To: design team
Subject: kick-off, survey vehicle, 210 mm size

Several university survey groups want a torpedo-shaped autonomous underwater vehicle for mapping harbours, lakes and the near shelf. They work from small boats and service their gear in teaching workshops with plain machines and hand tools. We expect to build 50 a year.

**Work**
- It works to 200 m in the sea, at 1 to 5 knots, and runs for 10 hours at 3 knots. It steers in heading and depth over that whole speed range.
- Some groups work in fresh water. Changing over must not mean taking the batteries out.
- At the surface it takes a satellite fix and talks by radio.

**Payload**
- It carries 10 kg, of which up to 3 kg is dry electronics that needs 24 V and Ethernet. The rest is wet instruments, which their owners float neutral.

**Size and handling**
- The hull is 210 mm in diameter, to lie in the saddles that the groups already own.
- Over everything that sticks out, it fits a van rack 2.5 m long, 500 mm wide and 600 mm high.
- It weighs no more than 70 kg ready for the water.
- A boat's crane lifts it by two points. Either one must bear the whole vehicle, 700 N, if a sling slips.
- Mooring lines and students' fingers must be kept off the propeller.

**Supply**
- The main supply is 48 V, to suit the groups' chargers. Sealing is to IP68.

**When things go wrong**
- If it stops, loses its computer or main supply, goes too deep or springs a small leak, it must come up unaided and make itself easy to find.

**Service**
- Every section opens with hand tools, and wiring must unplug rather than be cut or soldered.

Layout, materials, processes and suppliers are open.

---

**What 200 m and 70 kg leave me**

The sea at 200 m presses with 1,025 × 9.81 × 200 = 2.0 MPa. Coming up unaided means that the vehicle must float, so buoyancy limits the mass before the 70 kg does. A 210 mm hull about 2.2 m long with a flooded nose displaces some 63.5 litres, which carries 65.1 kg in seawater. I aim just under that.

This decides the hull. A light flooded fairing round a 180 mm pressure case would be easy to shape, but over 1.13 m of parallel body it gives away about 10 litres. So the skin is the pressure hull, in 6061-T6. A wall of 5.5 mm would hold E/(4(1−ν²)) × (t/r)³ = 3.0 MPa even as an endless tube. At 4 mm that falls to 1.1 MPa, and everything would hang on the end support.

One tube 1,134 mm long would save two seams, but it would sit close to the endless case and need a metre of clear bench to open. I use two alike, each 526 mm long, on a mast ring in the middle. The ring stiffens the hull and holds both equipment trays out from its ends, so each tube slides off and leaves the tray standing. Ahead come the sensor section and the flooded acetal nose, behind come the tail cone and the thruster.

**Seams that students can open**

Clamp bands at the seams would stand proud. Instead each spigot slides 40 mm into a 198 mm socket and takes six countersunk M5. Two 3.55 mm O-rings lie on the dry side of the screws in grooves 2.8 mm deep, a squeeze of 21 %. Entering the joint, a ring reaches 99.75 mm radius while the screw holes open into a step of 100 mm, so it passes them untouched. Each tube end has two notches for levering the joint apart.

**Steering**

A swivelling thruster would need moving motor leads and would lose all steering when it coasts. Four finned rudders keep the thruster fixed. An X tail would sit lower, but every turn would then mix four servos. The upright cross gives heading to one pair and depth to the other, though the saddles must hold the hull's axis more than 220 mm up to clear the lower fin.

At 5 knots the flow pressure is 3.4 kPa. On 0.0128 m² of blade, with a force coefficient near 1, that is about 45 N hard over at 30°. The force acts within 15 mm of the shaft's axis, so it asks under 0.7 N m plus seal friction. The servo gives 1.1 N m rated and 3.2 N m peak. The 10 mm shaft of 316 sees 45 N × 61 mm = 2.7 N m at its outer bush, or 28 MPa.

The servos sit dry, 84 mm ahead of the shafts, on one carrier. Equal 18 mm arms and a link drive each shaft 1:1, and pins stop the tiller at 35°. Each shaft runs in a plug-in cartridge with two bushes and two seals, so a worn seal comes out from outside, once the tip strip, the blade and the thruster are off and the tiller's set screw is loose. The fixed fin ahead of each blade takes knocks. Its forward M5 reaches yield at 14.2 mm² × 450 MPa × 37.5/126.5 = 1.9 kN on the tip.

**Pushing it along**

I allow 100 N of thrust at 5 knots, which is 257 W in the water. A small motor with a reducer would be lighter but adds gears and noise. A frameless 85 mm motor drives the 12 mm shaft directly, and 2.4 N m at 1,600 rpm is 402 W, so the propeller must be 64 % efficient. An angular-contact pair takes thrust both ways. A face seal meets the sea, with oil and a lip seal behind it.

If those fail, a bulkhead keeps the water in the motor room. It then bears 2.0 MPa on an 86 mm circle, 11.6 kN. Its twelve M3 take 970 N each, 193 MPa. The 180 mm propeller turns inside a guard ring of 209 mm, within the hull's own outline.

Two 48 V, 20 Ah batteries hold 1.92 kWh, or 192 W for 10 hours. At 3 knots the thrust falls to 36 N, and at half overall efficiency that draws 111 W. Computers, radio, modem and hub take 36 W. About 45 W remain for sensors, servos, losses and payload.

**Weight low, and easy to change**

Batteries hang under the aft deck, with converters and thruster drive on top. Control sits in the fore tube, away from the heavy currents that would upset its compass. The payload bay lies below it. Three 1 kg stainless bars lie in the bay and come out kilo for kilo as electronics go in. Each steel payload rail is rated for 500 N, half the payload in a 10 g knock. At mid-span that is 52.5 N m, or 175 MPa beside a hole, under the 205 MPa of 304. Wet instruments bolt to four M6 points along the keel or go in the nose.

Six trim weights of 0.25 kg sit on studs just inside the outer tube ends. For fresh water all six come out through the mouths, and the batteries stay.

**Coming home**

A 1.5 kg steel weight hangs in the nose on a magnet that releases on a pulse, and a 25 N spring pushes it off. A safety board with its own battery frees it on a leak in the sensor section or a tube, low voltage or a silent computer. The tail's probes tell only the computer, whose program must then act. A depth switch and a timer can fire it without the board's controller. The radio, strobe and acoustic beacon run from the same small battery.

**Making fifty a year**

Fifty a year pays for no moulds, so round pieces are turned and then milled, and decks, brackets and eyes are laser-cut. Mast, blades and drop sleeve are printed in PA12. The propeller is the exception: its twisted blades are investment-cast in A356 from a wax die that parts along them. Lifting bands are rolled 316 strip on rubber, so no hole pierces the tubes for them. They lie in grooves 2 mm deep, turned at the same places in both tubes. The wall is 4 mm there, so the bore is left 0.5 mm tighter over 150 mm. That keeps the tube as stiff against collapse: 46 × 4³ + 104 × 6³ is slightly more than 150 × 5.5³. Zinc anodes protect the aluminium beside all this stainless. Motor, servos, bearings, seals, batteries, sensors and connectors are bought.

**Leads and order of assembly**

Most long leads run in lanes above the decks. The forward ones part at four differently coded connectors, 52 mm inside the fore tube, and folded slack lets that joint open far enough to reach them. Hanging loops do the same at the tail.

Thruster and servo carrier are built on the bench and fitted to the tail cone. Both trays are built out from the mast ring, the tubes slide over them and the trim weights go on. Then the tail and the sensor section are plugged in and screwed up, followed by nose, drop weight and lifting gear.

**Check against the brief**

The propeller screens and the motor-room plug asked for below aren't yet in the model that follows, and hold up its release.

- Hull 210 mm: met. Its fit in the groups' saddles isn't shown: they must stand clear of the lifting bands, whose lower ears reach 121 mm from the axis, and be high enough for the lower fin. I need their height and spacing from the buyer.
- Van rack: met, at 2,225 × 440 × 522 mm.
- 70 kg: missed at full payload. I estimate 64.7 kg without wet instruments, still to be weighed, and 7 kg of those bring it to about 72 kg. A cure takes a smaller hull with 2 kg less in it, so I ask the buyer: may it weigh 72 kg with every wet instrument on?
- 200 m and IP68: the tubes hold by calculation; the whole hull is to be pressure-tested.
- 5 knots, and 10 hours at 3 knots: to be tested with the screens on. Both rest on the assumed drag and propeller efficiency.
- Steering from 1 knot: heading is to be tested, depth falls short by this sum. A blade then gives only 45/25 = 1.8 N, against about 4 N of spare buoyancy. But both elevators together push with 3.6 N, 0.87 m behind the centre of buoyancy. Those 3.1 N m, against 7.3 N m of righting, tip the nose down. That also brings the blades into line with the flow; if their push fades in proportion, the nose stops at 13.5°. The flow, 136 Pa on 0.42 m² of hull seen from above, then presses down with 136 × 0.42 × 0.8 × sin² 13.5° = 2.5 N, if 0.8 is the right coefficient. Less the elevators' own upward push of 2.0 N, and with 4 N × sin 13.5° = 0.9 N from the tilted thrust, only 1.4 N hold it under. The pitching moments of hull and fixed fins are left out of this and must be worked out before release; if they don't help enough, the elevators must grow.
- Fresh water: to be tested in a tank. It carries 63.5 kg, and the vehicle without trim weights should weigh 63.2 kg. What the screens weigh must be saved elsewhere.
- Payload: met for 3 kg dry, with two free 24 V outlets and two free Ethernet ports in the bay. The 7 kg of wet instruments have their hard points; the trim with them is to be tested.
- 48 V: met, with 13 cells of 3.7 V in series. The buyer must still confirm that the groups' chargers give their 54.6 V.
- Lifting by one point: not shown. The eye, as a beam between its bolts, sees 700 × 94/4/324 = 51 MPa, but the bands' bent ears have yet to be calculated, for a steep pull too. When the hull hangs steeply, rubber alone might let the bands slip along it, and it could fall. So each band lies in its groove: closed, it measures 208 mm inside and can't pass over the 210 mm hull. Its edge then bears on a step 1 mm high, where 700 N on only 30 mm of the rim is 23 MPa.
- Propeller guard: missed in part. The ring covers the blades' tips, but a line or a finger can still reach the blades between the struts or from behind. Before anyone handles the tail, the magnetic key must be pulled, which cuts the drives. Screens ahead of and behind the blades must keep lines and fingers out; their gaps are to be worked out and the thrust they cost tested.
- Surface fix and radio: to be tested. 0.4 kg of spare buoyancy lifts out most of the mast, but waves will wash it.
- Coming up unaided: to be tested. Dropping the weight adds 1.3 kg of lift, so about 1.7 litres of water is the most it can carry up. A flooded tube sinks it.
- Easy to find: to be tested. Radio, strobe and modem draw 12 W, so the small battery's 55 Wh last 4.6 hours; is that enough for the buyer?
- Hand tools and plugs: met for opening the sections. The motor's leads miss the need: they run unbroken through their seals from a bonded-in stator, so a plug must be added in the motor room before one can be replaced.

One more open point: the centre of gravity lies only about 11.5 mm below that of buoyancy. That rights the hull with 7.3 N m at most, so rated propeller torque heels it 19°. The blades must be set to counter that, with 2.4/(4 × 0.139) = 4.3 N a blade at 5 knots, which is still to be tried.

design.py (build123d, millimetres) builds the pieces and their assembly, and ends with product, the parts list, where each made piece names the folder of its shop programs. Its other words: bodies: what moves as one, the first standing still; joins: how the copies of a body hold; joints: a tree, each at 0 in the pose drawn; loops: pins that close a linkage; cables: drawn only; order: each copy with the way it comes from, and how far; show: about six seconds of the product at work; yearly: how many are made in a year; spec: the ratings, loads, sizes and flows of such a product; drives: what moves each axis; tools: tool points with their payload; balances: it walks, flies, swims or balances. Part 1 of 4:

FILE: design.py
"""Torpedo-shaped autonomous underwater vehicle, 210 mm size: one propeller and four fins in an upright cross.

X runs aft from the nose tip; port is -Y. Angles round the hull count from the top toward port.
"""
from math import acos, asin, atan, atan2, cos, degrees, hypot, pi, radians, sin, sqrt, tan

from build123d import *


# ---------------------------------------------------------------- threads and fits
PITCH = {3: 0.5, 4: 0.7, 5: 0.8, 6: 1, 8: 1.25, 10: 1.5, 12: 1.5, 16: 1.5, 24: 1.5}  # the M12, M16 and M24 ports are fine threads
CLEARANCE = {3: 3.4, 4: 4.5, 5: 5.5, 6: 6.6}
SUNK_HEAD = 2.24  # ISO 10642 head, in thread diameters
PILOT_PITCHES = 2  # drilled beyond a blind thread
EDGE = 0.5  # broken edges and lead-ins
MOUTH_BREAK = 0.3  # the mill breaks the mouth of each open pocket in the mast ring and the tail cone
CENTRE_R, CENTRE_L = 1.5, 2.6  # the 60 degree centre holes of shafts
SLIDE_FIT = 0.04  # off the radius of a hull spigot or the diameter of a shaft

# ---------------------------------------------------------------- hull
HULL_R = 105
NOSE_L, SENSOR_L, TUBE_L, RING_L, TAIL_L = 208, 346, 526, 82, 360
SENSOR_X = NOSE_L
FORE_TUBE_X = SENSOR_X + SENSOR_L  # controls above, payload below
RING_X = FORE_TUBE_X + TUBE_L
AFT_TUBE_X = RING_X + RING_L  # power above, batteries below
TAIL_X = AFT_TUBE_X + TUBE_L
THRUSTER_X = TAIL_X + TAIL_L
# Between two spigots the 5.5 wall collapses at 9 MPa (von Mises, three lobes); 200 m is 2 MPa
TUBE_BORE_R, TUBE_LAND_L, TUBE_RAMP_L = 99.5, 62, 3
TAIL_ARC = 1400  # the tail and the thruster follow one arc

# Hull joint: 198 H8/f7 with two 190 x 3.55 O-rings (ISO 3601) on the dry side of six screws. The screws stand in a wider step,
# which the rings pass untouched before a 14 degree ramp squeezes them
SOCKET_R, SPIGOT_L = 99, 40
STEP_R, STEP_L, STEP_RAMP_L, STEP_PLAY, STEP_EDGE = 100, 15, 4, 0.1, 0.3
SPIGOT_R, SPIGOT_STEP_R = SOCKET_R - SLIDE_FIT, STEP_R - STEP_PLAY
SPIGOT_BORE_R, SPIGOT_RELIEF_R, SPIGOT_RELIEF_L = 87, 92, 24
SPIGOT_ROOT_R, SPIGOT_ROOT = 95, (-9, 3)  # the bore under the seam
LEAD_IN_L, LEAD_IN = 3, 0.8  # 15 degrees
HULL_CORD, HULL_GROOVE_R, HULL_GROOVE_W, HULL_GROOVES = 3.55, 96.2, 4.8, (22, 30)
JOINT_SCREW_X, JOINT_ANGLES, JOINT_THREAD_L = 11, range(0, 360, 60), 8.4
PRY_Y, PRY_L, PRY_W = 20, 12, 2  # two notches to starboard in each end of a tube take the blades that lever a joint open
M4_THREAD_L, M5_THREAD_L = 9.2, 11.4
HEAD_SINK = 0.2
DOWEL_D, DOWEL_L, DOWEL_R, DOWEL_ANGLE, DOWEL_HOLE_L = 3, 10, 102.5, 180, 5.5  # sets the roll of each section
CORD, GROOVE_DEPTH, GROOVE_W = 2, 1.6, 2.7  # the small O-rings

# ---------------------------------------------------------------- nose, from the sensor section's front face
NOSE_SPIGOT_L, NOSE_BORE_R, NOSE_PLAY = 22, 92.2, 0.3
NOSE_WALL, NOSE_TIP_WALL = 5, 3  # thin and even, so that the sonar's beam passes straight
NOSE_KEY_X, NOSE_KEY_ANGLE, NOSE_KEY_W = 17, 90, 3.4  # a dowel in the bulkhead's rim and a slot let the nose on one way only
FLOOD_X, FLOOD_ANGLE, FLOOD_D = -85, 200, 8
NOSE_VENT_X, NOSE_VENT_D = -20, 5  # lets the air out as the nose floods
BULKHEAD_RIM_R, BULKHEAD_RIM_BORE_R, BULKHEAD_T, BULKHEAD_L, BULKHEAD_BORE_R = 91.9, 84, 14, 24, 75
BULKHEAD_SCREW_R, BULKHEAD_SCREW_THREAD_L = 81, 9.4  # four M5 from the dry side hold it against the relief valve's 0.7 bar, 2.2 kN, with the nose off
BULKHEAD_GROOVES = (4, 13)
GUIDE_D, GUIDE_L, GUIDE_R, GUIDE_HOLE_L, GUIDE_ANGLE = 4, 30, 85, 8, 0  # this dowel finds its hole before the rings grip
DRAW_SPOTS, DRAW_THREAD_L = ((-68, 8), (68, 8)), 7  # M6, for the bridge that draws the bulkhead out
BULKHEAD_X = SENSOR_X + NOSE_SPIGOT_L  # its wet face
BULKHEAD_THREAD_L = 8.4
# y, z of the M10 ports
WET_PORT_SPOTS = DEPTH_PORT, SONAR_PORT, RELEASE_PORT, RELIEF_PORT, TRIP_PORT = (16, 62), (46, 42), (-46, 42), (0, -62), (-16, 62)
SPARE_PORT_SPOTS = ((-16, 32), (16, 32))  # blanked, for a payload's CTD, camera or lamp
BRACKET_SCREWS, ANODE_SCREWS = ((-30, -26), (30, -26)), ((-58, -30), (58, -30))
SHELF_SCREWS = ((-50, 2), (-18, 2), (18, 2), (50, 2))
SHEET_T, BEND_R = 3, 4
BRACKET_L, BRACKET_W, BRACKET_T, BRACKET_Z, BRACKET_FOOT_Z, BRACKET_TOP_Z = 140, 80, 4, -6, -38, 26
SONAR_D, SONAR_L, SONAR_SCREW_Y, SONAR_SCREW_Z, LEAD_SLOT_W = 56, 42, 16, 14, 7  # on the axis
DROP_X, DROP_D, DROP_L, DROP_HOLE_D = -37, 63, 63, 66  # flush under the nose
SLEEVE_D, SLEEVE_BORE_D, SLEEVE_L, SLEEVE_VENT_D = 71, 65, 78, 18  # guides the weight at any pitch
SLEEVE_EAR_X, SLEEVE_EAR_W, SLEEVE_EAR_T = 42, 13, 5
RELEASE_D, RELEASE_L, RELEASE_SCREW_X, RELEASE_LEAD_Y = 50, 30, 16, -16
EJECTOR_D, EJECTOR_WIRE, EJECTOR_COILS, EJECTOR_FREE = 60, 3, 3, 50  # round the magnet; pushes the weight off with 25 N
ANODE_D, ANODE_T, ANODE_POCKET_D = 25, 9, 26  # on bare metal: two in the nose, one each to starboard on mast ring and thruster
SHELF_L, SHELF_W, SHELF_Z, SHELF_TOP_Z = 232, 116, -23, 14  # for the payload's computer and the modem

# ---------------------------------------------------------------- sensor section, from its front face
SHOULDER_X, SHOULDER_L = NOSE_SPIGOT_L + BULKHEAD_L, 8  # the flange that the bulkhead is screwed to
# From, to and radius of the bore: it is thickest under the beacon, the Doppler log and the hard points
SENSOR_BORE = ((SHOULDER_X + SHOULDER_L, 174, 93), (174, SENSOR_L + SPIGOT_ROOT[1], SPIGOT_BORE_R))
BEACON_X, BEACON_D, BEACON_H, BEACON_LUG_H, BEACON_PAD_Z, BEACON_PAD_D = 191, 54, 50, 5, 101, 56
BEACON_STEM_D, BEACON_STEM_L, BEACON_SEAL_D = 24, 16, 34  # M24 x 1.5
LOG_X, LOG_D, LOG_H, LOG_SEAT_Z, LOG_POCKET_D = 222, 76, 13, 96, 77
LOG_BODY_D, LOG_BODY_L, LOG_GROOVE, LOG_FLANGE_T = 50, 30, 3, 6
LOG_SCREWS, LOG_THREAD_L = [(x, y) for x in (-16, 16) for y in (-27, 27)], 7.2
VENT_X, PURGE_X, VENT_SEAT_Z, VENT_SEAT_D = 140, 101, 104, 14  # the vacuum test port below, the dry-gas port on top
# Blind M6 along the keel, two here and two in the mast ring, take the brackets of a payload's wet instruments
SENSOR_HARD_XS, RING_HARD_X, HARD_THREAD_L = (285, 325), 20, 10

# ---------------------------------------------------------------- mast and its ring
MAST_X = RING_X + RING_L / 2
MAST_PAD_Z, MAST_H, MAST_CHORD, MAST_TOP_R = 101.5, 192.5, 58, 3
MAST_T = 28
FOOT_L, FOOT_W, FOOT_R, FOOT_T, BLEND_L, BLEND_W, BLEND_H = 80, 52, 14, 11.5, 70, 34, 9
FOOT_SCREWS, FOOT_SEAT = [(x, y) for x in (-25, 25) for y in (-18, 18)], 6
MAST_BORE_D, STROBE_D, STROBE_L = 19, 12, 12.5
STROBE_LENS_H = 8  # its clear lens stands above the mast and shines all round
MAST_SPIGOT_D, MAST_SPIGOT_L, MAST_STEM_L, MAST_WAY_D, MAST_GROOVES = 25, 13, 16, 10, (2.5, 7)
PORT_X, PORT_SEAT_Y, PORT_RECESS_D = 19, 93, 26  # charge socket and magnetic key, flush to starboard
PORT_STEM_L = 16  # a third port, on the keel, is blanked for a payload's lead
RING_ANODE_Y, RING_ANODE_Z = 95, -30
RING_BORE_R, RING_RECESS_R, RING_RECESS = 86, 96, (-5, 6)  # a recess under each seam
# The ring's bore is milled out between its screws, but not below, which keeps the weight low: from and to in degrees
SCALLOP_R, SCALLOP_W, SCALLOPS = 93, 24, ((23, 47), (73, 107), (313, 337))

# ---------------------------------------------------------------- lifting gear
EYE_X = 250  # from the front of each tube, so that both tubes are alike
EYE_XS, EYE_R, EYE_HOLE_R, EYE_Z, EYE_FOOT_Z, EYE_BAR_Z = (FORE_TUBE_X + EYE_X, AFT_TUBE_X + EYE_X), 58, 40, 132, 110, 129
EYE_T = 6
BAND_X, BAND_W, BAND_T, BAND_BEND_R, BAND_FLAT = 47, 22, 3, 3, 3
BAND_SEAT_R, BAND_SEAT_W, BAND_LAND_L = 103, 23, 150  # a closed band can't leave its groove; the bore is tighter under both grooves
LINER_T, LINER_SQUEEZE = 1, 0.3  # as the band has pressed its ribs
TOP_EAR_Z, TOP_BOLT_Z, LOW_EAR_Z, LOW_BOLT_Z, EAR_CORNER = 131, 121, 121, 114.5, 2
LOW_EAR_Y, BAND_SPACER_H = 10, 12  # the lower ears are bolted tight on a spacer, whose length sets the grip
EAR_PLATE_H, EAR_PLATE_T = 20, 4  # backs each upper ear down to its bend
BAND_XS = [x + side * BAND_X for x in EYE_XS for side in (-1, 1)]

# ---------------------------------------------------------------- trays
DISC_R, DISC_T, PLATE_T, DISC_CORNER = 98.5, 8, 6, 6
UPPER_WINDOW, LOWER_WINDOW = (80, 8, 80), (70, -56, -12)  # radius, lower and upper edge
PLATE_SCREW_R, PLATE_ANGLES, CORNER_ANGLES = 91, (60, 120, 240, 300), (45, 135, 225, 315)
# The forward leads part at four round connectors, each coded differently, which face the fore tube's mouth from 52 inside it
JOINT_PLUGS, JOINT_PLUG_Z = {"safety": -57, "payload": -19, "log": 19, "sensor": 57}, -10
JOINT_SOCKET_D, JOINT_STEM_L, JOINT_SOCKET_H, JOINT_PLUG_D, JOINT_PLUG_L, COUPLING_D, COUPLING_L = 16, 10, 12, 18, 36, 12, 8
RAIL_W, RAIL_H, RAIL_L, RAIL_SCREW_Z = 10, 20, 420, 5.5  # on edge, with two screws in each end
SIDE_RAILS, PAYLOAD_RAILS = ((-80, -RAIL_H / 2), (80, -RAIL_H / 2)), ((-26, -74), (26, -74))
DECK_W, DECK_XS = 172, (-182, -78, 78, 182)
DECK_SCREWS = [(x, y) for x in DECK_XS for y, _ in SIDE_RAILS]
CONTROL_TRAY_X = RING_X - SPIGOT_L - PLATE_T - RAIL_L / 2  # the middle of each tray
BATTERY_TRAY_X = AFT_TUBE_X + SPIGOT_L + PLATE_T + RAIL_L / 2
# Payload bay, under the control deck: three 1 kg bars stand in for a payload's electronics, and come out kilo for kilo as those go in
BAY_PITCH, BAY_HOLES, BAY_FLOOR_Z = 21, 19, PAYLOAD_RAILS[0][1] + RAIL_H / 2
BAY_XS = [(k - (BAY_HOLES - 1) / 2) * BAY_PITCH for k in range(BAY_HOLES)]
BALLAST_L, BALLAST_W, BALLAST_H = 125, 50, 20
BALLAST_XS = BAY_XS[1:8:3]
BATTERY_L, BATTERY_W, BATTERY_R, BATTERY_BOSS, BATTERY_XS = 204, 144, 93, 4, (-104, 104)
BATTERY_SCREWS, BATTERY_PLUG, BATTERY_PLUG_HOLE = [(x, y) for x in (-80, 80) for y in (-52, 52)], (35, -54), 18
# Trim weights of 0.25 kg: a stack on the outer face of each disc, just inside a hull joint. All six come out for fresh water
TRIM_L, TRIM_W, TRIM_T, TRIM_DISC_Z, TRIMS = 105, 30, 10, -50, 3
STUD_L, STUD_PLATE_L, STUD_PLATE_YS = 50, 72, (-13, 13)  # the studs are clinched in a plate on that face, and have room for a fourth weight
PLUG_D, PLUG_H, UNIT_THREAD_L, UNIT_INSET = 10, 10, 7, 7

# Bought units: length, width, height and their sockets on top
UNITS = {
    "backup": (76, 68, 24, {"out": (-22, -20), "in": (22, 10)}),
    "diode": (24, 52, 16, {"in": (0, 16), "out": (0, -4)}),
    "fuse": (30, 76, 24, {"fore": (-8, -28), "aft": (8, -28), "out": (0, -8), "backup": (-8, 10), "sense": (8, 10), "charge": (0, 28)}),
    "contactor": (44, 64, 34, {"in": (-12, -8), "drive": (12, -22), "bus": (12, -6), "coil": (0, 22)}),
    "converter": (36, 72, 20, {"in": (-8, -6), "on": (8, 10), "out": (0, -26)}),
    "radio": (70, 80, 26, {"antenna": (15, 0), "bus": (-20, 30), "supply": (-20, -30)}),
    "inertial": (80, 80, 40, {"bus": (20, 12)}),
    "computer": (110, 90, 36, {"supply": (44, -34), "a": (44, -12), "b": (44, 12), "c": (44, 34), "e": (14, 24),
                               "f": (-44, -34), "g": (-44, -12), "h": (-44, 12), "i": (-44, 34), "j": (-14, 24)}),
    "processor": (110, 90, 36, {"supply": (40, -30), "net": (40, -10), "modem": (40, 30)}),
    "drive": (80, 64, 28, {"supply": (-24, -20), "motor": (24, -17), "hall": (24, 17), "bus": (0, 12)}),
    "modem": (70, 64, 28, {"beacon": (22, 0), "bus": (-22, 22), "supply": (22, -22)}),
    "hub": (77, 66, 24, {"net": (-26, -21), "supply": (26, -21), "shelf supply": (-26, 0), "shelf net": (-26, 21)}),
}
# Free for a payload: two fused 24 V outlets and two Ethernet ports in the bay; a camera's and a sensor's port, with their supply, behind the bulkhead
SPARE_SOCKETS = {"hub": [(x, y) for x in (0, 26) for y in (0, 21)], "processor": [(-40, -16), (-40, 16)]}
BATTERY_DECK_UNITS = [("backup", -166), ("diode", -110), ("fuse", -77), ("contactor", -34), ("converter", 12), ("converter", 54), ("converter", 96), ("drive", 162)]
CONTROL_DECK_UNITS = [("inertial", -164), ("computer", -58), ("radio", 168)]
SHELF_UNITS = [("processor", 82), ("modem", 186)]
BAY_UNITS = [("hub", BAY_XS[-2] - BAY_PITCH / 2)]

BOARD_T, BOARD_CORNER, BOARD_HOLE_D, STANDOFF_L, SOCKET_H = 1.6, 4, 3.2, 10, 8
SAFETY_BOARD, SAFETY_BOARD_X = (100, 76), 64
SAFETY_HOLES = [(x, y) for x in (-45, 45) for y in (-33, 33)]
SAFETY_SOCKETS = {"backup": (-14, -31), "release": (-42, -7), "fore leak": (-42, 7), "key": (42, 21), "coil": (42, 7), "sense": (42, -7),
                  "aft leak": (42, -21), "depth": (-42, 21), "modem": (-42, -21), "radio": (-28, -31), "computer": (-8, 31)}
TAIL_BOARD, TAIL_BOARD_Z = (84, 44), 47
TAIL_HOLES = [(x, y) for x in (-37, 37) for y in (-14, 14)]
TAIL_SOCKETS = {"supply": (20, 12), "bus": (-22, 16), "leak": (-36, 0)}
SERVO_SOCKETS = [(-7, -16), (22, -16), (7, -16), (-22, -16)]
PROBE, PROBE_HOLE_X = (30, 10, 2), -10
FORE_PROBE_Z, BILGE_PROBE_Z, AFT_PROBE_Z, MOTOR_PROBE_Z = -86, -91.5, -67, -32  # one at the bottom of each room

# ---------------------------------------------------------------- tail cone, from its front seam
SPIDER_SEAT_X, SPIDER_T, SPIDER_R, SPIDER_SCREW_R = 142, 4, 82.8, 78
SPIDER_HOLE_D, SPIDER_WINDOW_D, SPIDER_WINDOW_R, SPIDER_WINDOW_ANGLES = 64, 26, 62, (75, 105, 255, 285)
LIMBER_D, LIMBERS = 14, ((-30, -59), (30, -59))  # drain the room of the fins' seals forward, 17 below the lowest servo
SPIDER_DOWEL_ANGLES, CARRIER_DOWEL_R = (33, 237), 38  # two dowels to the cone and two to the carrier line the tillers up with their shafts
DOWEL_SLOT_L = 4  # of each pair, one stands in a reamed hole and one in a slot that points at it
# From, to and radius of the bore. It follows the skin, but for the rings under the spider, the fins' screws and the cartridges
TAIL_BORE = ((-SPIGOT_ROOT[1], -SPIGOT_ROOT[0], SPIGOT_ROOT_R), (-SPIGOT_ROOT[0], 55, 100), (55, 85, 98.5), (85, 112, 96.5), (112, 139, 94),
             (139, SPIDER_SEAT_X, 83), (SPIDER_SEAT_X, 203, 74), (203, 220, 83.5), (220, 236, 81),
             (236, 245, 70.5), (245, 273, 64), (273, 290, 70.5), (290, 308, 66.5), (308, 326, 62.5))
FIN_STATION = 259

# ---------------------------------------------------------------- one fin: x from its shaft, z from the hull's axis
FIN_ANGLES = (0, 90, 180, 270)
FIN_NAMES = ("upper rudder", "port elevator", "lower rudder", "starboard elevator")
FIN_RANGE, FIN_STOP = 30, 35
SWEEP_ANGLE = 12.5
SWEEP = tan(radians(SWEEP_ANGLE))
FIN_ROOT_Z, FIN_TIP_Z, FIN_TIP_X, FIN_CHORD, FIN_T, FIN_NOSE_R, FIN_BACK_R = 88.5, 215, -82, 56, 12, 5, 2
FIN_SLOT_X, FIN_SLOT_L, FIN_SLOT_W, FIN_SLOT_R = -79.5, 63, 12.2, 4.5
# Two M5 lie along the sweep, under the tip strip; the forward one bears a knock of 1900 N on the tip
FIN_SCREW_XS, FIN_SCREW_GRIP, FIN_SCREW_BORE_D, FIN_SCREW_THREAD_L = (-91.5, -61), 42, 9, 8.6
FIN_SPOT_D, FIN_SPOT_DEPTH = 6, 0.8  # squares the mouth of each slanted hole
FIN_DOWEL_X = -102
STRIP_L, STRIP_T, STRIP_SCREWS, STRIP_THREAD_L = 154, 3, (-74, -44), 8.2
AXIS_Z = FIN_TIP_Z + STRIP_T + 2.2
BLADE_NOSE, BLADE_HEEL, BLADE_TIP_Z, BLADE_TIP_END = (-49, 94), (73, 70), 204.5, 61
BLADE_THICKNESS, BLADE_EDGE = 0.15, 1.2  # NACA 0015 with a blunt trailing edge
BLADE_PIN_Z, BLADE_PIN_D, BLADE_PIN_L, BLADE_PIN_MOUTH = 108, 3, 16, 6
SHAFT_D, SHAFT_FOOT_Z, SHAFT_TOP_Z, SHAFT_COLLAR_D, SHAFT_COLLAR_TOP_Z = 10, 32, 130, 14, 86
SHAFT_FLATS, TILLER_FLATS_Z, BLADE_FLATS_Z, PRINT_PLAY = 7, 48, 94, 0.2  # two flats at each end carry the torque
SHAFT_FLAT_X = (SHAFT_FLATS - SLIDE_FIT) / 2
# The foot is thinner than the fitted rings' bore, so its flats and groove pass them; a 16 degree cone then opens them (ISO 3601-2)
SHAFT_FOOT_D, SHAFT_LEAD_IN_Z, SHAFT_LEAD_IN_ANGLE = 9, 51, 16
CLIP_GROOVE_D, CLIP_Z, CLIP_T = 8, 49.8, 1  # DIN 6799 8
CARTRIDGE_D, CARTRIDGE_FOOT_Z, CARTRIDGE_SEAT_Z, CARTRIDGE_TOP_Z, CARTRIDGE_FLANGE_D = 20, 52, 74, 77, 39
CARTRIDGE_BORE_D, CARTRIDGE_POCKET_D, CARTRIDGE_SCREW_R, CARTRIDGE_THREAD_L = 10.4, 39.4, 14.5, 6
SHAFT_SEALS, CARTRIDGE_SEAL_Z = (60.4, 66), 67
BUSH_D, BUSH_L, BUSH_FLANGE_D, BUSH_FLANGE_T = 12, 7, 18, 1
BUSH_BORE_D = 10.05  # E10 when pressed in: 0.09 of play, of which soaking takes 0.02
CARRIER_L, CARRIER_R, CARRIER_BORE_R, CARRIER_FLAT, CARRIER_SCREW_R = 140, 45, 33, 37.5, 39
CARRIER_FLANGE_L, CARRIER_WAIST_R = 14, 41
ARM, LINK_L, LINK_Z, LINK_T, LINK_W, ARM_R = 18, 84, 48.5, 3, 6, 4.5  # a parallelogram, 1:1
LINK_PIN_D, LINK_PLAY = 4, 0.1
TILLER_HUB_D, TILLER_JOURNAL_D, TILLER_JOURNAL_L, TILLER_PLAY, SET_SCREW_Z = 20, 16, 6, 0.4, 43
STOP_R, STOP_D, STOP_DEPTH, STOP_PRESS = 17, 5, 5.5, 0.02
STOP_ANGLE = radians(FIN_STOP) + asin((ARM_R + STOP_D / 2) / STOP_R)
STOP_PINS = [(side * STOP_R * sin(STOP_ANGLE), STOP_R * cos(STOP_ANGLE)) for side in (-1, 1)]
# Standard servo, 40 x 20, with a 25-tooth spline; its long end points aft
SERVO_L, SERVO_W, SERVO_UP, SERVO_DOWN, SERVO_MID, SERVO_EARS, SERVO_EAR_T = 40.4, 20, 10, 26.7, 10.1, 54.5, 2.5
SERVO_BOSS_H, SPLINE_D, SPLINE_H, SERVO_LEAD_Z, SERVO_WINDOW = 1.6, 5.9, 3.8, -22.7, (41.2, 20.8, 2)
SERVO_NOTCH_W, SERVO_NOTCH_L = 4, 6  # its lead passes here as it goes in
SERVO_HOLES = [(SERVO_MID + x, y) for x in (-24.75, 24.75) for y in (-5, 5)]

# ---------------------------------------------------------------- thruster, from its seam
HOUSING_FRONT, HOUSING_END, HOUSING_END_R, HOUSING_R = -68, 114, 22, 50  # 100 H8 in the tail cone
HOUSING_SPIGOT_R = HOUSING_R - 0.05  # e8
HOUSING_GROOVES, HOUSING_SCREW_X, HOUSING_SCREW_R, HOUSING_SINK_R = (-30, -22), -8, 58.7, 63
HOUSING_STEP_R, HOUSING_STEP_L = 50.8, 12  # the rings pass the screws' holes untouched, as in the hull's joints
HOUSING_RECESS, HOUSING_ANODE_X, HOUSING_ANODE_Y = (0, 24, 44), 45, 38
STATOR_D, STATOR_L, STATOR_GAP_D, STATOR_END, STATOR_X, ROTOR_BORE_D, ROTOR_L = 85, 23, 63, 5.5, -19, 51, 27
MOUTH_R, WINDING_ROOM, SHAFT_ROOM = 43, (-12.5, 41.3), (30, 35)
MOTOR_FLANGE_T, MOTOR_SPIGOT_L, MOTOR_GROOVE_X, MOTOR_SCREW_R, MOTOR_THREAD_L = 4, 8, 2.4, 46.5, 7
MOTOR_SCREW_ANGLES = range(0, 360, 30)  # they hold the bulkhead if the thruster floods at 200 m
# Each of the motor's own leads, and the leak probe's, runs unbroken through a compression penetrator of its own
MOTOR_PORT_D, MOTOR_PORT_R, PHASE_ANGLES, PROBE_ANGLE, HALL_ANGLE = 8, 26.5, (55, 95, 135), 230, 270
FRONT_BEARING, THRUST_BEARING, THRUST_X, BEARING_SHOULDER_R = (10, 26, 8), (12, 32, 10), 36, 13  # 6000, and 7201 as a pair
RETAINER_D, RETAINER_SCREW_R = 58, 22.5
RETAINER_GAP = 0.3  # the pair stands proud of its seat, so the retainer's screws, at 0.6 N m, always clamp the outer rings
THRUST_MOUTH_X = THRUST_X + RETAINER_GAP
LIP_SEAL_X, LIP_SEAL_D, SEAL_L, SEAT_X, SEAT_D, FACE_SEAL_ROOM_R, SHAFT_WAY_R = 66, 22, 7, 83, 24, 13.5, 8
SEAT_WASHER = (13, SEAT_D, 2.5)  # ISO 7089 M12; the sea presses the face seal's seat onto it
OIL_PORT_X, OIL_PORT_ANGLE, OIL_SEAT_R, OIL_SEAT_D, OIL_THREAD_L = 76.5, 0, 30, 8.5, 8  # the room between the seals is four fifths full
DRIVE_SHAFT_D, DRIVE_COLLAR_D, DRIVE_COLLAR_L, DRIVE_THREAD_END, DRIVE_RELIEF_X, DRIVE_SHAFT_END = 12, 17, 4, -42, 140, 166
HUB_X, HUB_L, HUB_LIP_D = STATOR_X - STATOR_L - 2, 30, 54
KEY, KEY_L, KEY_X, KEY_DEPTH, KEYWAY_TO = 4, 16, -27, 2.5, 7.8  # DIN 6885 A
COLLAR_X, COLLAR_L, COLLAR_BORE_R, COLLAR_FRONT_R, COLLAR_BACK_R = 66, 17, 32.5, 41, 36
COLLAR_SCREW_X, COLLAR_DIMPLE = 72, 2
GUARD_X, GUARD_W, GUARD_R, GUARD_T = 141, 18, 104.5, 3
STRUT_T, STRUT_FOOT, STRUT_HEAD, STRUT_ANGLES = 8, (68, 81), (136, 153), (25, 145, 265)
STRUT_KNEE = (144, 97.5)  # the aft edge meets a toe under the ring, 7 mm clear of the blades
COLLAR_ANGLES = [a + 60 for a in STRUT_ANGLES]

# ---------------------------------------------------------------- propeller, from its hub's front face
PROP_X, PROP_HUB_R, PROP_HUB_L, PROP_TAPER_X, PROP_NUT_X, PROP_NUT_D = 116, 21, 40.5, 35, 30, 19
PROP_PITCH, PROP_MID_X, PROP_RAKE, PROP_EDGE, PROP_ANGLES = 160, 13.5, 0.23, 1.4, (95, 215, 335)  # left-handed
PROP_ROWS = ((15, 30, 9), (24, 37, 7), (36, 48, 5.5), (50, 59, 4.5), (64, 62, 3.8), (76, 53, 3), (85, 35, 2.4), (90, 13, 1.8))  # radius, chord, thickness
DRIVE_PIN_D, DRIVE_PIN_L, DRIVE_PIN_X, DRIVE_SLOT, DRIVE_SLOT_L = 4, 24, 3, (29, 4.2), 6  # the pin carries torque only
CONE_X, CONE_ANGLE, PROP_SHANK_D = 16, 30, 8.5  # the nut, at 6 N m, draws the hub onto a cone that also leads the seals on
PROP_WASHER, PROP_NUT = (8.4, 16, 1.6), (8, 13, 6.8, 2.4)
SPINNER_X = PROP_NUT_X + PROP_WASHER[2] + PROP_NUT[2] + PROP_NUT[3]  # it locks against the nut, clear of the cast hub
SPINNER_R, SPINNER_L, SPINNER_TIP_R, SPINNER_THREAD_L, SPINNER_BAR = 18, 20, 5, 11, (4, 3, 5)  # bar holes: x, diameter, depth


# ================================================================ helpers
def outline(*points):
    """A face through (x, y) points; a point with a third value is reached by an arc of that radius."""
    with BuildSketch() as face:
        with BuildLine():
            for a, b in zip(points, points[1:] + points[:1]):
                RadiusArc(a[:2], b[:2], b[2]) if len(b) > 2 else Line(a[:2], b)
        make_face()
    return face.sketch


def upright(*points):
    """The same face, standing in the XZ plane."""
    return Plane.XZ * outline(*points)


def outward(angle):
    return Vector(0, -sin(radians(angle)), cos(radians(angle)))


def radial(x, r, angles):
    """Places round the X axis whose Z points outward."""
    return [Rot(a, 0, 0) * Pos(x, 0, r) for a in angles]


def facing(x, way, spots):
    """Places on the cross-section at x, at (y, z), whose Z points aft (1) or forward (-1)."""
    return [Pos(x, y, z) * Rot(0, 90 * way, 0) for y, z in spots]


def circle(r, angles):
    return [(outward(a).Y * r, outward(a).Z * r) for a in angles]


def flat(z, spots, x=0):
    """Places on a level face, at (x, y)."""
    return [Pos(x + u, v, z) for u, v in spots]


def each(frames, places):
    return [frame * place for frame in frames for place in places]


def drilled(places, d, depth):
    with Locations(*places):
        Cylinder(d / 2, depth, align=(Align.CENTER, Align.CENTER, Align.MAX), mode=Mode.SUBTRACT)


def tapped(places, d, depth):
    """Blind threads, with the pilot hole that runs on below them."""
    drilled(places, d, depth)
    drilled(places, d - PITCH[d], depth + PILOT_PITCHES * PITCH[d])


def countersunk(places, d, depth, sink=0.0):
    with Locations(*places):
        CounterSinkHole(CLEARANCE[d] / 2, SUNK_HEAD * d / 2 + sink, depth, counter_sink_angle=90)


def post(d, low, high, mode=Mode.ADD):
    with Locations((0, 0, (low + high) / 2)):
        Cylinder(d / 2, high - low, mode=mode)


def groove(start, width, land_r, floor_r):
    return [(start, land_r), (start, floor_r), (start + width, floor_r), (start + width, land_r)]


def turned_over(points):
    return [(r, z) for z, r in points]


def bore(steps):
    """The outline of a stepped bore."""
    return [(x, r) for start, end, r in steps for x in (start, end)]


def spigot(seam, way):
    """The outline of a hull spigot, from the skin to its tip."""
    points = [(-EDGE, HULL_R), (0, HULL_R - EDGE), (0, SPIGOT_STEP_R), (STEP_L, SPIGOT_STEP_R), (STEP_L + STEP_RAMP_L, SPIGOT_R)]
    for start in HULL_GROOVES:
        points += groove(start, HULL_GROOVE_W, SPIGOT_R, HULL_GROOVE_R)
    points += [(SPIGOT_L - LEAD_IN_L, SPIGOT_R), (SPIGOT_L, SPIGOT_R - LEAD_IN)]
    return [(seam + way * x, r) for x, r in points]


def spigot_bore(seam, way):
    """Its inside, from the tip to its root: thick only under the screws."""
    relief = SPIGOT_L - SPIGOT_RELIEF_L
    return [(seam + way * x, r) for x, r in bore([(SPIGOT_L, relief, SPIGOT_RELIEF_R), (relief, SPIGOT_ROOT[1], SPIGOT_BORE_R)])]


def socket(seam, way, depth):
    """The outline of a hull socket, from the skin to its floor."""
    points = [(EDGE, HULL_R), (0, HULL_R - EDGE), (0, STEP_R + STEP_EDGE), (STEP_EDGE, STEP_R), (STEP_L + EDGE, STEP_R),
              (STEP_L + EDGE + STEP_RAMP_L, SOCKET_R), (depth, SOCKET_R)]
    return [(seam + way * x, r) for x, r in points]


def joint_screws(seam, way, r):
    return radial(seam + way * JOINT_SCREW_X, r, JOINT_ANGLES)


def joint_dowel(seam, way):
    return facing(seam, way, circle(DOWEL_R, [DOWEL_ANGLE]))


def tail_r(x):
    """The skin's radius, x behind the tail cone's front seam."""
    return HULL_R - TAIL_ARC + sqrt(TAIL_ARC**2 - x**2)


def unit_screws(kind):
    """Four tapped holes under a large unit, two under a small one."""
    x, y = (size / 2 - UNIT_INSET for size in UNITS[kind][:2])
    return [(-x, -y), (x, y)] + ([(-x, y), (x, -y)] if UNITS[kind][0] >= 80 else [])


def rail_screws(rails):
    return [(y, z + side * RAIL_SCREW_Z) for y, z in rails for side in (-1, 1)]


def screws_of(units):
    return [(at + x, y) for kind, at in units for x, y in unit_screws(kind)]


FIN_FRAMES = [Pos(FIN_STATION, 0, 0) * Rot(a, 0, 0) for a in FIN_ANGLES]  # in the tail cone
CARRIER_FRAMES = [Pos(-SPIDER_SEAT_X, 0, 0) * frame for frame in FIN_FRAMES]  # in the servo carrier
CARTRIDGE_SCREWS = circle(CARTRIDGE_SCREW_R, CORNER_ANGLES)
BELLY = Rot(180, 0, 0)
LOG_SEAT = BELLY * Pos(LOG_X, 0, LOG_SEAT_Z)
VENT_SEATS = [BELLY * Pos(VENT_X, 0, VENT_SEAT_Z), Pos(PURGE_X, 0, VENT_SEAT_Z)]
BULKHEAD_SCREWS = circle(BULKHEAD_SCREW_R, CORNER_ANGLES)
SENSOR_HARD_POINTS, RING_HARD_POINTS = (each([BELLY], flat(HULL_R, [(x, 0) for x in xs])) for xs in (SENSOR_HARD_XS, [RING_L / 2 - RING_HARD_X, RING_L / 2 + RING_HARD_X]))
KEEL_SEAT = BELLY * Pos(RING_L / 2, 0, PORT_SEAT_Y)
PORT_SEATS = [Pos(RING_L / 2 + side * PORT_X, PORT_SEAT_Y, 0) * Rot(-90, 0, 0) for side in (-1, 1)]
PLATE_SCREWS, RAIL_SCREWS, BILGE_SCREW = circle(PLATE_SCREW_R, PLATE_ANGLES), rail_screws(SIDE_RAILS + PAYLOAD_RAILS), (PROBE_HOLE_X, BILGE_PROBE_Z)
BAY_YS = [y for y, _ in PAYLOAD_RAILS]
TRIM_BOLTS, STUD_PLATE_SCREWS = ([(0, y) for y in ys] for ys in (BAY_YS, STUD_PLATE_YS))
DISC_TAPS, JOINT_SOCKETS = [BILGE_SCREW, *[(y, TRIM_DISC_Z) for y in STUD_PLATE_YS]], [(y, JOINT_PLUG_Z) for y in JOINT_PLUGS.values()]
GUIDE_SPOT, NOSE_KEY_SEAT = circle(GUIDE_R, [GUIDE_ANGLE]), radial(NOSE_KEY_X - NOSE_SPIGOT_L, BULKHEAD_RIM_R, [NOSE_KEY_ANGLE])[0]
SPIDER_DOWELS, CARRIER_DOWELS = circle(SPIDER_SCREW_R, SPIDER_DOWEL_ANGLES), circle(CARRIER_DOWEL_R, SPIDER_DOWEL_ANGLES)
SPIDER_DOWEL_HOLES, SPIDER_DOWEL_SLOTS = ([(-y, z) for y, z in spots] for spots in zip(SPIDER_DOWELS, CARRIER_DOWELS))  # the spider faces forward
STARBOARD = Rot(-90, 0, 0)
RING_ANODE_SEAT, HOUSING_ANODE_SEAT = Pos(RING_L / 2, RING_ANODE_Y, RING_ANODE_Z) * STARBOARD, Pos(HOUSING_ANODE_X, HOUSING_ANODE_Y, 0) * STARBOARD
SONAR_SCREWS = [(side * SONAR_SCREW_Y, SONAR_SCREW_Z) for side in (-1, 1)]
RELEASE_SCREWS, SLEEVE_SCREWS = ([(side * x, 0) for side in (-1, 1)] for x in (RELEASE_SCREW_X, SLEEVE_EAR_X))
WINDINGS_X = STATOR_X - STATOR_L - STATOR_END  # their front face
MOTOR_WALL_X = HOUSING_FRONT + MOTOR_SPIGOT_L  # the motor bulkhead's inner face
MOTOR_PORTS = circle(MOTOR_PORT_R, [*PHASE_ANGLES, PROBE_ANGLE, HALL_ANGLE])
OIL_SEAT = radial(OIL_PORT_X, OIL_SEAT_R, [OIL_PORT_ANGLE])[0]
TAIL_STANDOFFS = [(x, TAIL_BOARD_Z + y) for x, y in TAIL_HOLES]
SAFETY_STANDOFFS = [(SAFETY_BOARD_X + x, y) for x, y in SAFETY_HOLES]
BATTERY_DECK_SCREWS = [(at + x, y) for at in BATTERY_XS for x, y in BATTERY_SCREWS]
BRACKET_DROP_X = DROP_X - NOSE_SPIGOT_L  # from the bulkhead's wet face
FIN_SCREW_AXES = [Pos(x, 0, FIN_ROOT_Z) * Rot(0, SWEEP_ANGLE, 0) for x in FIN_SCREW_XS]  # where they leave the fin's root


# ================================================================ hull
def nose_slot():
    with BuildSketch(*radial(0, HULL_R, [NOSE_KEY_ANGLE])) as slot:
        SlotCenterPoint((NOSE_SPIGOT_L, 0), (NOSE_KEY_X - EDGE, 0), NOSE_KEY_W)
    return slot.sketch


def make_nose():
    """Flooded and transparent to sound. Origin: the seam."""
    step, tip = STEP_R - NOSE_PLAY, SOCKET_R - NOSE_PLAY
    length, wide = NOSE_L - NOSE_TIP_WALL, HULL_R - NOSE_WALL
    start = degrees(acos(NOSE_BORE_R / wide))  # where the even wall meets the straight bore
    with BuildPart() as nose:
        with BuildSketch():
            with BuildLine():
                skin = EllipticalCenterArc((0, 0), NOSE_L, HULL_R, start_angle=90, arc_size=90)
                room = EllipticalCenterArc((0, 0), length, wide, start_angle=90 + start, arc_size=90 - start)
                Line(skin @ 1, room @ 1)
                Polyline(room @ 0, (NOSE_SPIGOT_L - 2 * EDGE, NOSE_BORE_R), (NOSE_SPIGOT_L, NOSE_BORE_R + 2 * EDGE), (NOSE_SPIGOT_L, tip - EDGE),
                         (STEP_L + STEP_RAMP_L, tip), (STEP_L, step), (0, step), skin @ 0)
            make_face()
        revolve(axis=Axis.X)
        extrude(nose_slot(), -20, mode=Mode.SUBTRACT)
        drilled(joint_screws(0, 1, HULL_R), CLEARANCE[5], 20)
        drilled(radial(NOSE_VENT_X, HULL_R, [0]), NOSE_VENT_D, 20)
        drilled(radial(FLOOD_X, HULL_R, [FLOOD_ANGLE]), FLOOD_D, 25)
        drilled(radial(DROP_X, HULL_R, [180]), DROP_HOLE_D, 30)
    return nose.part


def make_front_bulkhead():
    """The sea presses it onto the sensor section's flange, and screws keep it there ashore. Origin: its wet face."""
    rim = 1 - NOSE_SPIGOT_L
    grooves = [p for start in BULKHEAD_GROOVES for p in groove(start, HULL_GROOVE_W, SPIGOT_R, HULL_GROOVE_R)]
    with BuildPart() as bulkhead:
        revolve(outline((0, 0), (0, BULKHEAD_RIM_BORE_R), (rim + EDGE, BULKHEAD_RIM_BORE_R), (rim, BULKHEAD_RIM_BORE_R + EDGE),
                        (rim, BULKHEAD_RIM_R - EDGE), (rim + EDGE, BULKHEAD_RIM_R), (0, BULKHEAD_RIM_R), (0, SPIGOT_R), *grooves,
                        (BULKHEAD_L - 2, SPIGOT_R), (BULKHEAD_L, SPIGOT_R - EDGE), (BULKHEAD_L, BULKHEAD_BORE_R + EDGE),
                        (BULKHEAD_L - EDGE, BULKHEAD_BORE_R), (BULKHEAD_T, BULKHEAD_BORE_R), (BULKHEAD_T, 0)), Axis.X)
        drilled(joint_screws(-NOSE_SPIGOT_L, 1, BULKHEAD_RIM_R), 5, 14)
        drilled(facing(0, -1, WET_PORT_SPOTS + SPARE_PORT_SPOTS), 10, BULKHEAD_T)
        tapped(facing(0, -1, BRACKET_SCREWS + ANODE_SCREWS), 5, BULKHEAD_THREAD_L)
        tapped(facing(BULKHEAD_T, 1, SHELF_SCREWS), 5, BULKHEAD_THREAD_L)
        tapped(facing(BULKHEAD_L, 1, BULKHEAD_SCREWS), 5, BULKHEAD_SCREW_THREAD_L)
        tapped(facing(0, -1, DRAW_SPOTS), 6, DRAW_THREAD_L)
        drilled(facing(BULKHEAD_L, 1, GUIDE_SPOT), GUIDE_D, GUIDE_HOLE_L)
        drilled([NOSE_KEY_SEAT], DOWEL_D, DOWEL_HOLE_L)
    return bulkhead.part


def make_sensor_section():
    """Carries the beacon above and the Doppler log below. Origin: its front face."""
    with BuildPart() as section:
        revolve(outline(*socket(0, 1, SHOULDER_X)[::-1], *spigot(SENSOR_L, 1), *spigot_bore(SENSOR_L, 1)[:-1],
                        *bore([(SHOULDER_X, SHOULDER_X + SHOULDER_L, BULKHEAD_BORE_R), *SENSOR_BORE])[-2::-1]), Axis.X)
        drilled(facing(SHOULDER_X, -1, GUIDE_SPOT), GUIDE_D + 0.2, SHOULDER_L)
        drilled(facing(SHOULDER_X, -1, BULKHEAD_SCREWS), CLEARANCE[5], SHOULDER_L)
        countersunk(joint_screws(0, 1, HULL_R), 5, 10, HEAD_SINK)
        tapped(joint_screws(SENSOR_L, 1, SPIGOT_STEP_R), 5, JOINT_THREAD_L)
        drilled(joint_dowel(SENSOR_L, 1), DOWEL_D, DOWEL_HOLE_L)
        drilled(radial(BEACON_X, HULL_R, [0]), BEACON_PAD_D, HULL_R - BEACON_PAD_Z)
        drilled(radial(BEACON_X, HULL_R, [0]), BEACON_STEM_D, 25)
        drilled(radial(LOG_X, HULL_R, [180]), LOG_POCKET_D, HULL_R - LOG_SEAT_Z)
        drilled([LOG_SEAT], LOG_BODY_D, 20)
        with Locations(LOG_SEAT):
            Cone(LOG_BODY_D / 2, LOG_BODY_D / 2 + LEAD_IN, LEAD_IN, align=(Align.CENTER, Align.CENTER, Align.MAX), mode=Mode.SUBTRACT)
        tapped(each([LOG_SEAT], flat(0, LOG_SCREWS)), 4, LOG_THREAD_L)
        drilled(each(VENT_SEATS, [BELLY]), VENT_SEAT_D, HULL_R - VENT_SEAT_Z)
        drilled(VENT_SEATS, 6, 12)
        tapped(SENSOR_HARD_POINTS, 6, HARD_THREAD_L)
    return section.part


def make_hull_tube():
    """Fore and aft tube alike. Each socket runs on as a land for the tray's disc; two grooves hold the lifting bands. Origin: its front face."""
    waist, land = TUBE_LAND_L + TUBE_RAMP_L, BAND_LAND_L / 2
    seats = [p for side in (-1, 1) for p in groove(EYE_X + side * BAND_X - BAND_SEAT_W / 2, BAND_SEAT_W, HULL_R, BAND_SEAT_R)]
    with BuildPart() as tube:
        revolve(outline(*socket(0, 1, TUBE_LAND_L)[::-1], *seats, *socket(TUBE_L, -1, TUBE_LAND_L), (TUBE_L - waist, TUBE_BORE_R),
                        (EYE_X + land + TUBE_RAMP_L, TUBE_BORE_R), (EYE_X + land, SOCKET_R), (EYE_X - land, SOCKET_R),
                        (EYE_X - land - TUBE_RAMP_L, TUBE_BORE_R), (waist, TUBE_BORE_R)), Axis.X)
        for seam, way in ((0, 1), (TUBE_L, -1)):
            countersunk(joint_screws(seam, way, HULL_R), 5, 10, HEAD_SINK)
            drilled(joint_dowel(seam, -way), DOWEL_D + 0.1, DOWEL_HOLE_L)
        with BuildSketch():
            with Locations((0, PRY_Y), (TUBE_L, PRY_Y)):
                SlotOverall(PRY_L, 2 * PRY_W, rotation=90)
        extrude(amount=HULL_R, both=True, mode=Mode.SUBTRACT)
    return tube.part


def scallops():
    """The pockets in the mast ring's bore, on its middle plane."""
    r = SCALLOP_R - SCALLOP_W / 2
    with BuildSketch(Plane.YZ.offset(RING_L / 2)) as pockets:
        for start, end in SCALLOPS:
            SlotArc(Edge.make_circle(r, start_angle=start + 90, end_angle=end + 90), SCALLOP_W)
    return pockets.sketch


def make_mast_ring():
    """Couples the two tubes, and carries the mast and both trays. Origin: its front seam."""
    front, back = -SPIGOT_L, RING_L + SPIGOT_L
    with BuildPart() as ring:
        recesses = [p for start in (RING_L - RING_RECESS[0], RING_RECESS[1]) for p in groove(start, RING_RECESS[0] - RING_RECESS[1], RING_BORE_R, RING_RECESS_R)]
        revolve(outline(*spigot(0, -1)[::-1], *spigot(RING_L, 1), (back, RING_BORE_R), *recesses, (front, RING_BORE_R)), Axis.X)
        extrude(scallops(), RING_L / 2 + SPIGOT_L, both=True, mode=Mode.SUBTRACT)
        with Locations((RING_L / 2, 0, MAST_PAD_Z)):
            Box(RING_L + 2, HULL_R, 10, align=(Align.CENTER, Align.CENTER, Align.MIN), mode=Mode.SUBTRACT)
            Cone(MAST_SPIGOT_D / 2, MAST_SPIGOT_D / 2 + LEAD_IN, LEAD_IN, align=(Align.CENTER, Align.CENTER, Align.MAX), mode=Mode.SUBTRACT)
        drilled(radial(RING_L / 2, MAST_PAD_Z, [0]), MAST_SPIGOT_D, MAST_SPIGOT_L)
        drilled(radial(RING_L / 2, MAST_PAD_Z, [0]), MAST_WAY_D + 2, 25)
        tapped(flat(MAST_PAD_Z, FOOT_SCREWS, RING_L / 2), 5, M5_THREAD_L)
        drilled(each([*PORT_SEATS, KEEL_SEAT], [BELLY]), PORT_RECESS_D, HULL_R - PORT_SEAT_Y)
        drilled([*PORT_SEATS, KEEL_SEAT], 12, PORT_STEM_L)
        tapped(RING_HARD_POINTS, 6, HARD_THREAD_L)
        drilled([RING_ANODE_SEAT * BELLY], ANODE_POCKET_D, 15)
        tapped([RING_ANODE_SEAT], 5, BULKHEAD_THREAD_L)
        for seam, end, way in ((0, front, -1), (RING_L, back, 1)):
            tapped(joint_screws(seam, way, SPIGOT_STEP_R), 5, JOINT_THREAD_L)
            drilled(joint_dowel(seam, way), DOWEL_D, DOWEL_HOLE_L)
            tapped(facing(end, way, PLATE_SCREWS), 5, M5_THREAD_L)
    return ring.part

def make_tail_cone():
    """Dry inside; holds the four fin drives. Origin: its front seam."""
    step = TAIL_L - HOUSING_STEP_L - EDGE
    with BuildPart() as cone:
        revolve(outline(*spigot(0, -1)[::-1], (TAIL_L - EDGE, tail_r(TAIL_L - EDGE), TAIL_ARC), (TAIL_L, tail_r(TAIL_L) - EDGE),
                        (TAIL_L, HOUSING_STEP_R + EDGE), (TAIL_L - EDGE, HOUSING_STEP_R),
                        (step, HOUSING_STEP_R), (step - LEAD_IN_L, HOUSING_R), (TAIL_BORE[-1][1], HOUSING_R),
                        *bore(TAIL_BORE)[::-1], *spigot_bore(0, -1)[::-1]), Axis.X)
        tapped(joint_screws(0, -1, SPIGOT_STEP_R), 5, JOINT_THREAD_L)
        drilled(facing(SPIDER_SEAT_X, -1, SPIDER_DOWELS), DOWEL_D, DOWEL_HOLE_L)
        drilled(joint_dowel(0, -1), DOWEL_D, DOWEL_HOLE_L)
        tapped(facing(SPIDER_SEAT_X, -1, circle(SPIDER_SCREW_R, CORNER_ANGLES)), 4, M4_THREAD_L)
        countersunk(radial(TAIL_L + HOUSING_SCREW_X, HOUSING_SINK_R, CORNER_ANGLES), 4, 15, HOUSING_SINK_R - HOUSING_SCREW_R)
        with BuildSketch(*each(FIN_FRAMES, [Pos(FIN_SLOT_X, 0, FIN_ROOT_Z)])):
            RectangleRounded(FIN_SLOT_L, FIN_SLOT_W, FIN_SLOT_R)
        extrude(amount=15, mode=Mode.SUBTRACT)
        spots = each(each(FIN_FRAMES, FIN_SCREW_AXES), [Pos(0, 0, -FIN_SPOT_DEPTH)])
        drilled(each(spots, [BELLY]), FIN_SPOT_D, 2 * FIN_SPOT_DEPTH)
        tapped(spots, 5, FIN_SCREW_THREAD_L)
        drilled(each(FIN_FRAMES, [Pos(FIN_DOWEL_X, 0, FIN_ROOT_Z)]), DOWEL_D, DOWEL_HOLE_L)
        seats = each(FIN_FRAMES, [Pos(0, 0, CARTRIDGE_SEAT_Z)])
        drilled(each(seats, [Pos(0, 0, 15)]), CARTRIDGE_POCKET_D, 15)
        drilled(seats, CARTRIDGE_D, 18)
        with Locations(*seats):
            Cone(CARTRIDGE_D / 2, CARTRIDGE_D / 2 + LEAD_IN, LEAD_IN, align=(Align.CENTER, Align.CENTER, Align.MAX), mode=Mode.SUBTRACT)
        tapped(each(seats, flat(0, CARTRIDGE_SCREWS)), 3, CARTRIDGE_THREAD_L)
    return cone.part


# ================================================================ nose gear and payload
def make_nose_bracket():
    """A Z of sheet for the sonar and the release magnet; their leads drop into open slots. Origin: the bulkhead's wet face."""
    top, outer = BRACKET_Z + BRACKET_T, BEND_R + BRACKET_T
    with BuildPart() as bracket:
        extrude(upright((0, BRACKET_FOOT_Z), (0, top - outer), (-outer, top, -outer), (outer - BRACKET_L, top),
                        (BRACKET_T - BRACKET_L, top + BEND_R, BEND_R), (BRACKET_T - BRACKET_L, BRACKET_TOP_Z), (-BRACKET_L, BRACKET_TOP_Z),
                        (-BRACKET_L, top + BEND_R), (outer - BRACKET_L, BRACKET_Z, -outer), (-outer, BRACKET_Z),
                        (-BRACKET_T, top - outer, BEND_R), (-BRACKET_T, BRACKET_FOOT_Z)), BRACKET_W / 2, both=True)
        ends = bracket.edges().filter_by(Axis.X).group_by(Axis.Z)
        fillet(ends[0] + ends[-1], BEND_R)
        drilled(facing(0, 1, BRACKET_SCREWS), CLEARANCE[5], BRACKET_T)
        drilled(facing(-BRACKET_L, -1, SONAR_SCREWS), CLEARANCE[4], BRACKET_T)
        drilled(flat(top, RELEASE_SCREWS + SLEEVE_SCREWS, BRACKET_DROP_X), CLEARANCE[4], BRACKET_T)
        with BuildSketch(Plane.YZ.offset(-BRACKET_L)):
            SlotCenterPoint((0, BRACKET_TOP_Z), (0, SONAR_SCREW_Z), LEAD_SLOT_W)
        extrude(amount=BRACKET_T, mode=Mode.SUBTRACT)
        with BuildSketch(Plane.XY.offset(BRACKET_Z)):
            SlotCenterPoint((BRACKET_DROP_X, -BRACKET_W / 2), (BRACKET_DROP_X, RELEASE_LEAD_Y), LEAD_SLOT_W)
        extrude(amount=BRACKET_T, mode=Mode.SUBTRACT)
    return bracket.part


def make_payload_shelf():
    """Slides in with the bulkhead. Origin: the bulkhead's dry face."""
    top, outer = SHELF_Z + SHEET_T, BEND_R + SHEET_T
    with BuildPart() as shelf:
        extrude(upright((SHELF_L, SHELF_Z), (SHELF_L, top), (outer, top), (SHEET_T, top + BEND_R, BEND_R), (SHEET_T, SHELF_TOP_Z),
                        (0, SHELF_TOP_Z), (0, top + BEND_R), (outer, SHELF_Z, -outer)), SHELF_W / 2, both=True)
        fillet(shelf.edges().filter_by(Axis.X).group_by(Axis.Z)[-1] + shelf.edges().filter_by(Axis.Z).group_by(Axis.X)[-1], BEND_R)
        drilled(facing(0, -1, SHELF_SCREWS), CLEARANCE[5], SHEET_T)
        drilled(flat(top, screws_of(SHELF_UNITS)), CLEARANCE[4], SHEET_T)
    return shelf.part


def make_drop_weight():
    """Ferritic, so that the release magnet holds it. Origin: its top face."""
    with BuildPart() as weight:
        post(DROP_D, -DROP_L, 0)
        chamfer(weight.edges().filter_by(GeomType.CIRCLE), 2 * EDGE)
    return weight.part


def make_drop_sleeve():
    """Its vents let the water in behind the falling weight. Origin: the bracket's underside."""
    with BuildPart() as sleeve:
        post(SLEEVE_D, -SLEEVE_L, 0)
        with BuildSketch():
            SlotCenterToCenter(2 * SLEEVE_EAR_X, SLEEVE_EAR_W)
        extrude(amount=-SLEEVE_EAR_T)
        post(SLEEVE_BORE_D, -SLEEVE_L, 0, Mode.SUBTRACT)
        chamfer(sleeve.edges().group_by(Axis.Z)[0], 2 * EDGE)
        drilled(flat(0, SLEEVE_SCREWS), CLEARANCE[4], SLEEVE_EAR_T)
        drilled([Pos(0, -SLEEVE_D / 2, -RELEASE_L / 2) * Rot(90, 0, 0)], SLEEVE_VENT_D, SLEEVE_D)
    return sleeve.part


def make_ejector_spring():
    """As it is fitted, between the bracket and the drop weight."""
    with BuildPart() as spring:
        post(EJECTOR_D, 0, RELEASE_L)
        post(EJECTOR_D - 2 * EJECTOR_WIRE, 0, RELEASE_L, Mode.SUBTRACT)
    return spring.part


# ================================================================ mast and lifting gear
def make_mast():
    """Origin: the pad."""
    with BuildPart() as mast:
        with BuildSketch():
            RectangleRounded(FOOT_L, FOOT_W, FOOT_R)
        extrude(amount=FOOT_T)
        fillet(mast.edges().group_by(Axis.Z)[-1], 2)
        for z, length, width in ((FOOT_T, BLEND_L, BLEND_W), (FOOT_T + BLEND_H / 3, BLEND_L - 8, BLEND_W - 4), (FOOT_T + BLEND_H, MAST_CHORD, MAST_T)):
            with BuildSketch(Plane.XY.offset(z)):
                Ellipse(length / 2, width / 2)
        loft(ruled=True)
        with BuildSketch(Plane.XY.offset(FOOT_T + BLEND_H)):
            Ellipse(MAST_CHORD / 2, MAST_T / 2)
        extrude(amount=MAST_H - FOOT_T - BLEND_H)
        fillet(mast.edges().group_by(Axis.Z)[-1], MAST_TOP_R)
        post(MAST_BORE_D, 0, MAST_H - STROBE_L, Mode.SUBTRACT)
        post(STROBE_D, 0, MAST_H, Mode.SUBTRACT)
        with Locations(*flat(FOOT_T, FOOT_SCREWS)):
            CounterBoreHole(CLEARANCE[5] / 2, 4.75, FOOT_T - FOOT_SEAT, FOOT_T)
    return mast.part


def make_mast_spigot():
    """Bonded in the mast; the antenna leads are potted in its bore. Origin: the pad."""
    r, stem, way = (MAST_SPIGOT_D - SLIDE_FIT) / 2, MAST_BORE_D / 2 - 0.15, MAST_WAY_D / 2
    grooves = [p for start in MAST_GROOVES for p in groove(-start, -GROOVE_W, r, MAST_SPIGOT_D / 2 - GROOVE_DEPTH)]
    with BuildPart() as plug:
        revolve(upright(*turned_over([(MAST_STEM_L, way), (MAST_STEM_L, stem - EDGE), (MAST_STEM_L - EDGE, stem), (0, stem), (0, r), *grooves,
                                      (2 - MAST_SPIGOT_L, r), (-MAST_SPIGOT_L, r - EDGE), (-MAST_SPIGOT_L, way)])), Axis.Z)
    return plug.part


def eye_sketch():
    with BuildSketch() as eye:
        with Locations((0, EYE_Z)):
            Circle(EYE_R)
            Rectangle(2 * EYE_R, EYE_R, align=(Align.CENTER, Align.MAX), mode=Mode.SUBTRACT)
            Rectangle(2 * EYE_R, EYE_Z - EYE_FOOT_Z, align=(Align.CENTER, Align.MAX))
        fillet(eye.vertices().group_by(Axis.Y)[0], EAR_CORNER)
        with BuildSketch(mode=Mode.SUBTRACT) as opening:
            with Locations((0, EYE_Z)):
                Circle(EYE_HOLE_R)
            Rectangle(2 * EYE_R, EYE_BAR_Z, align=(Align.CENTER, Align.MIN), mode=Mode.SUBTRACT)
            fillet(opening.vertices().group_by(Axis.Y)[0], EAR_CORNER)
        with Locations((-BAND_X, TOP_BOLT_Z), (BAND_X, TOP_BOLT_Z)):
            Circle(CLEARANCE[6] / 2, mode=Mode.SUBTRACT)
    return eye.sketch


def make_lifting_eye():
    """Origin: on the hull's axis."""
    with BuildPart() as eye:
        extrude(Plane.XZ * eye_sketch(), EYE_T / 2, both=True)
    return eye.part
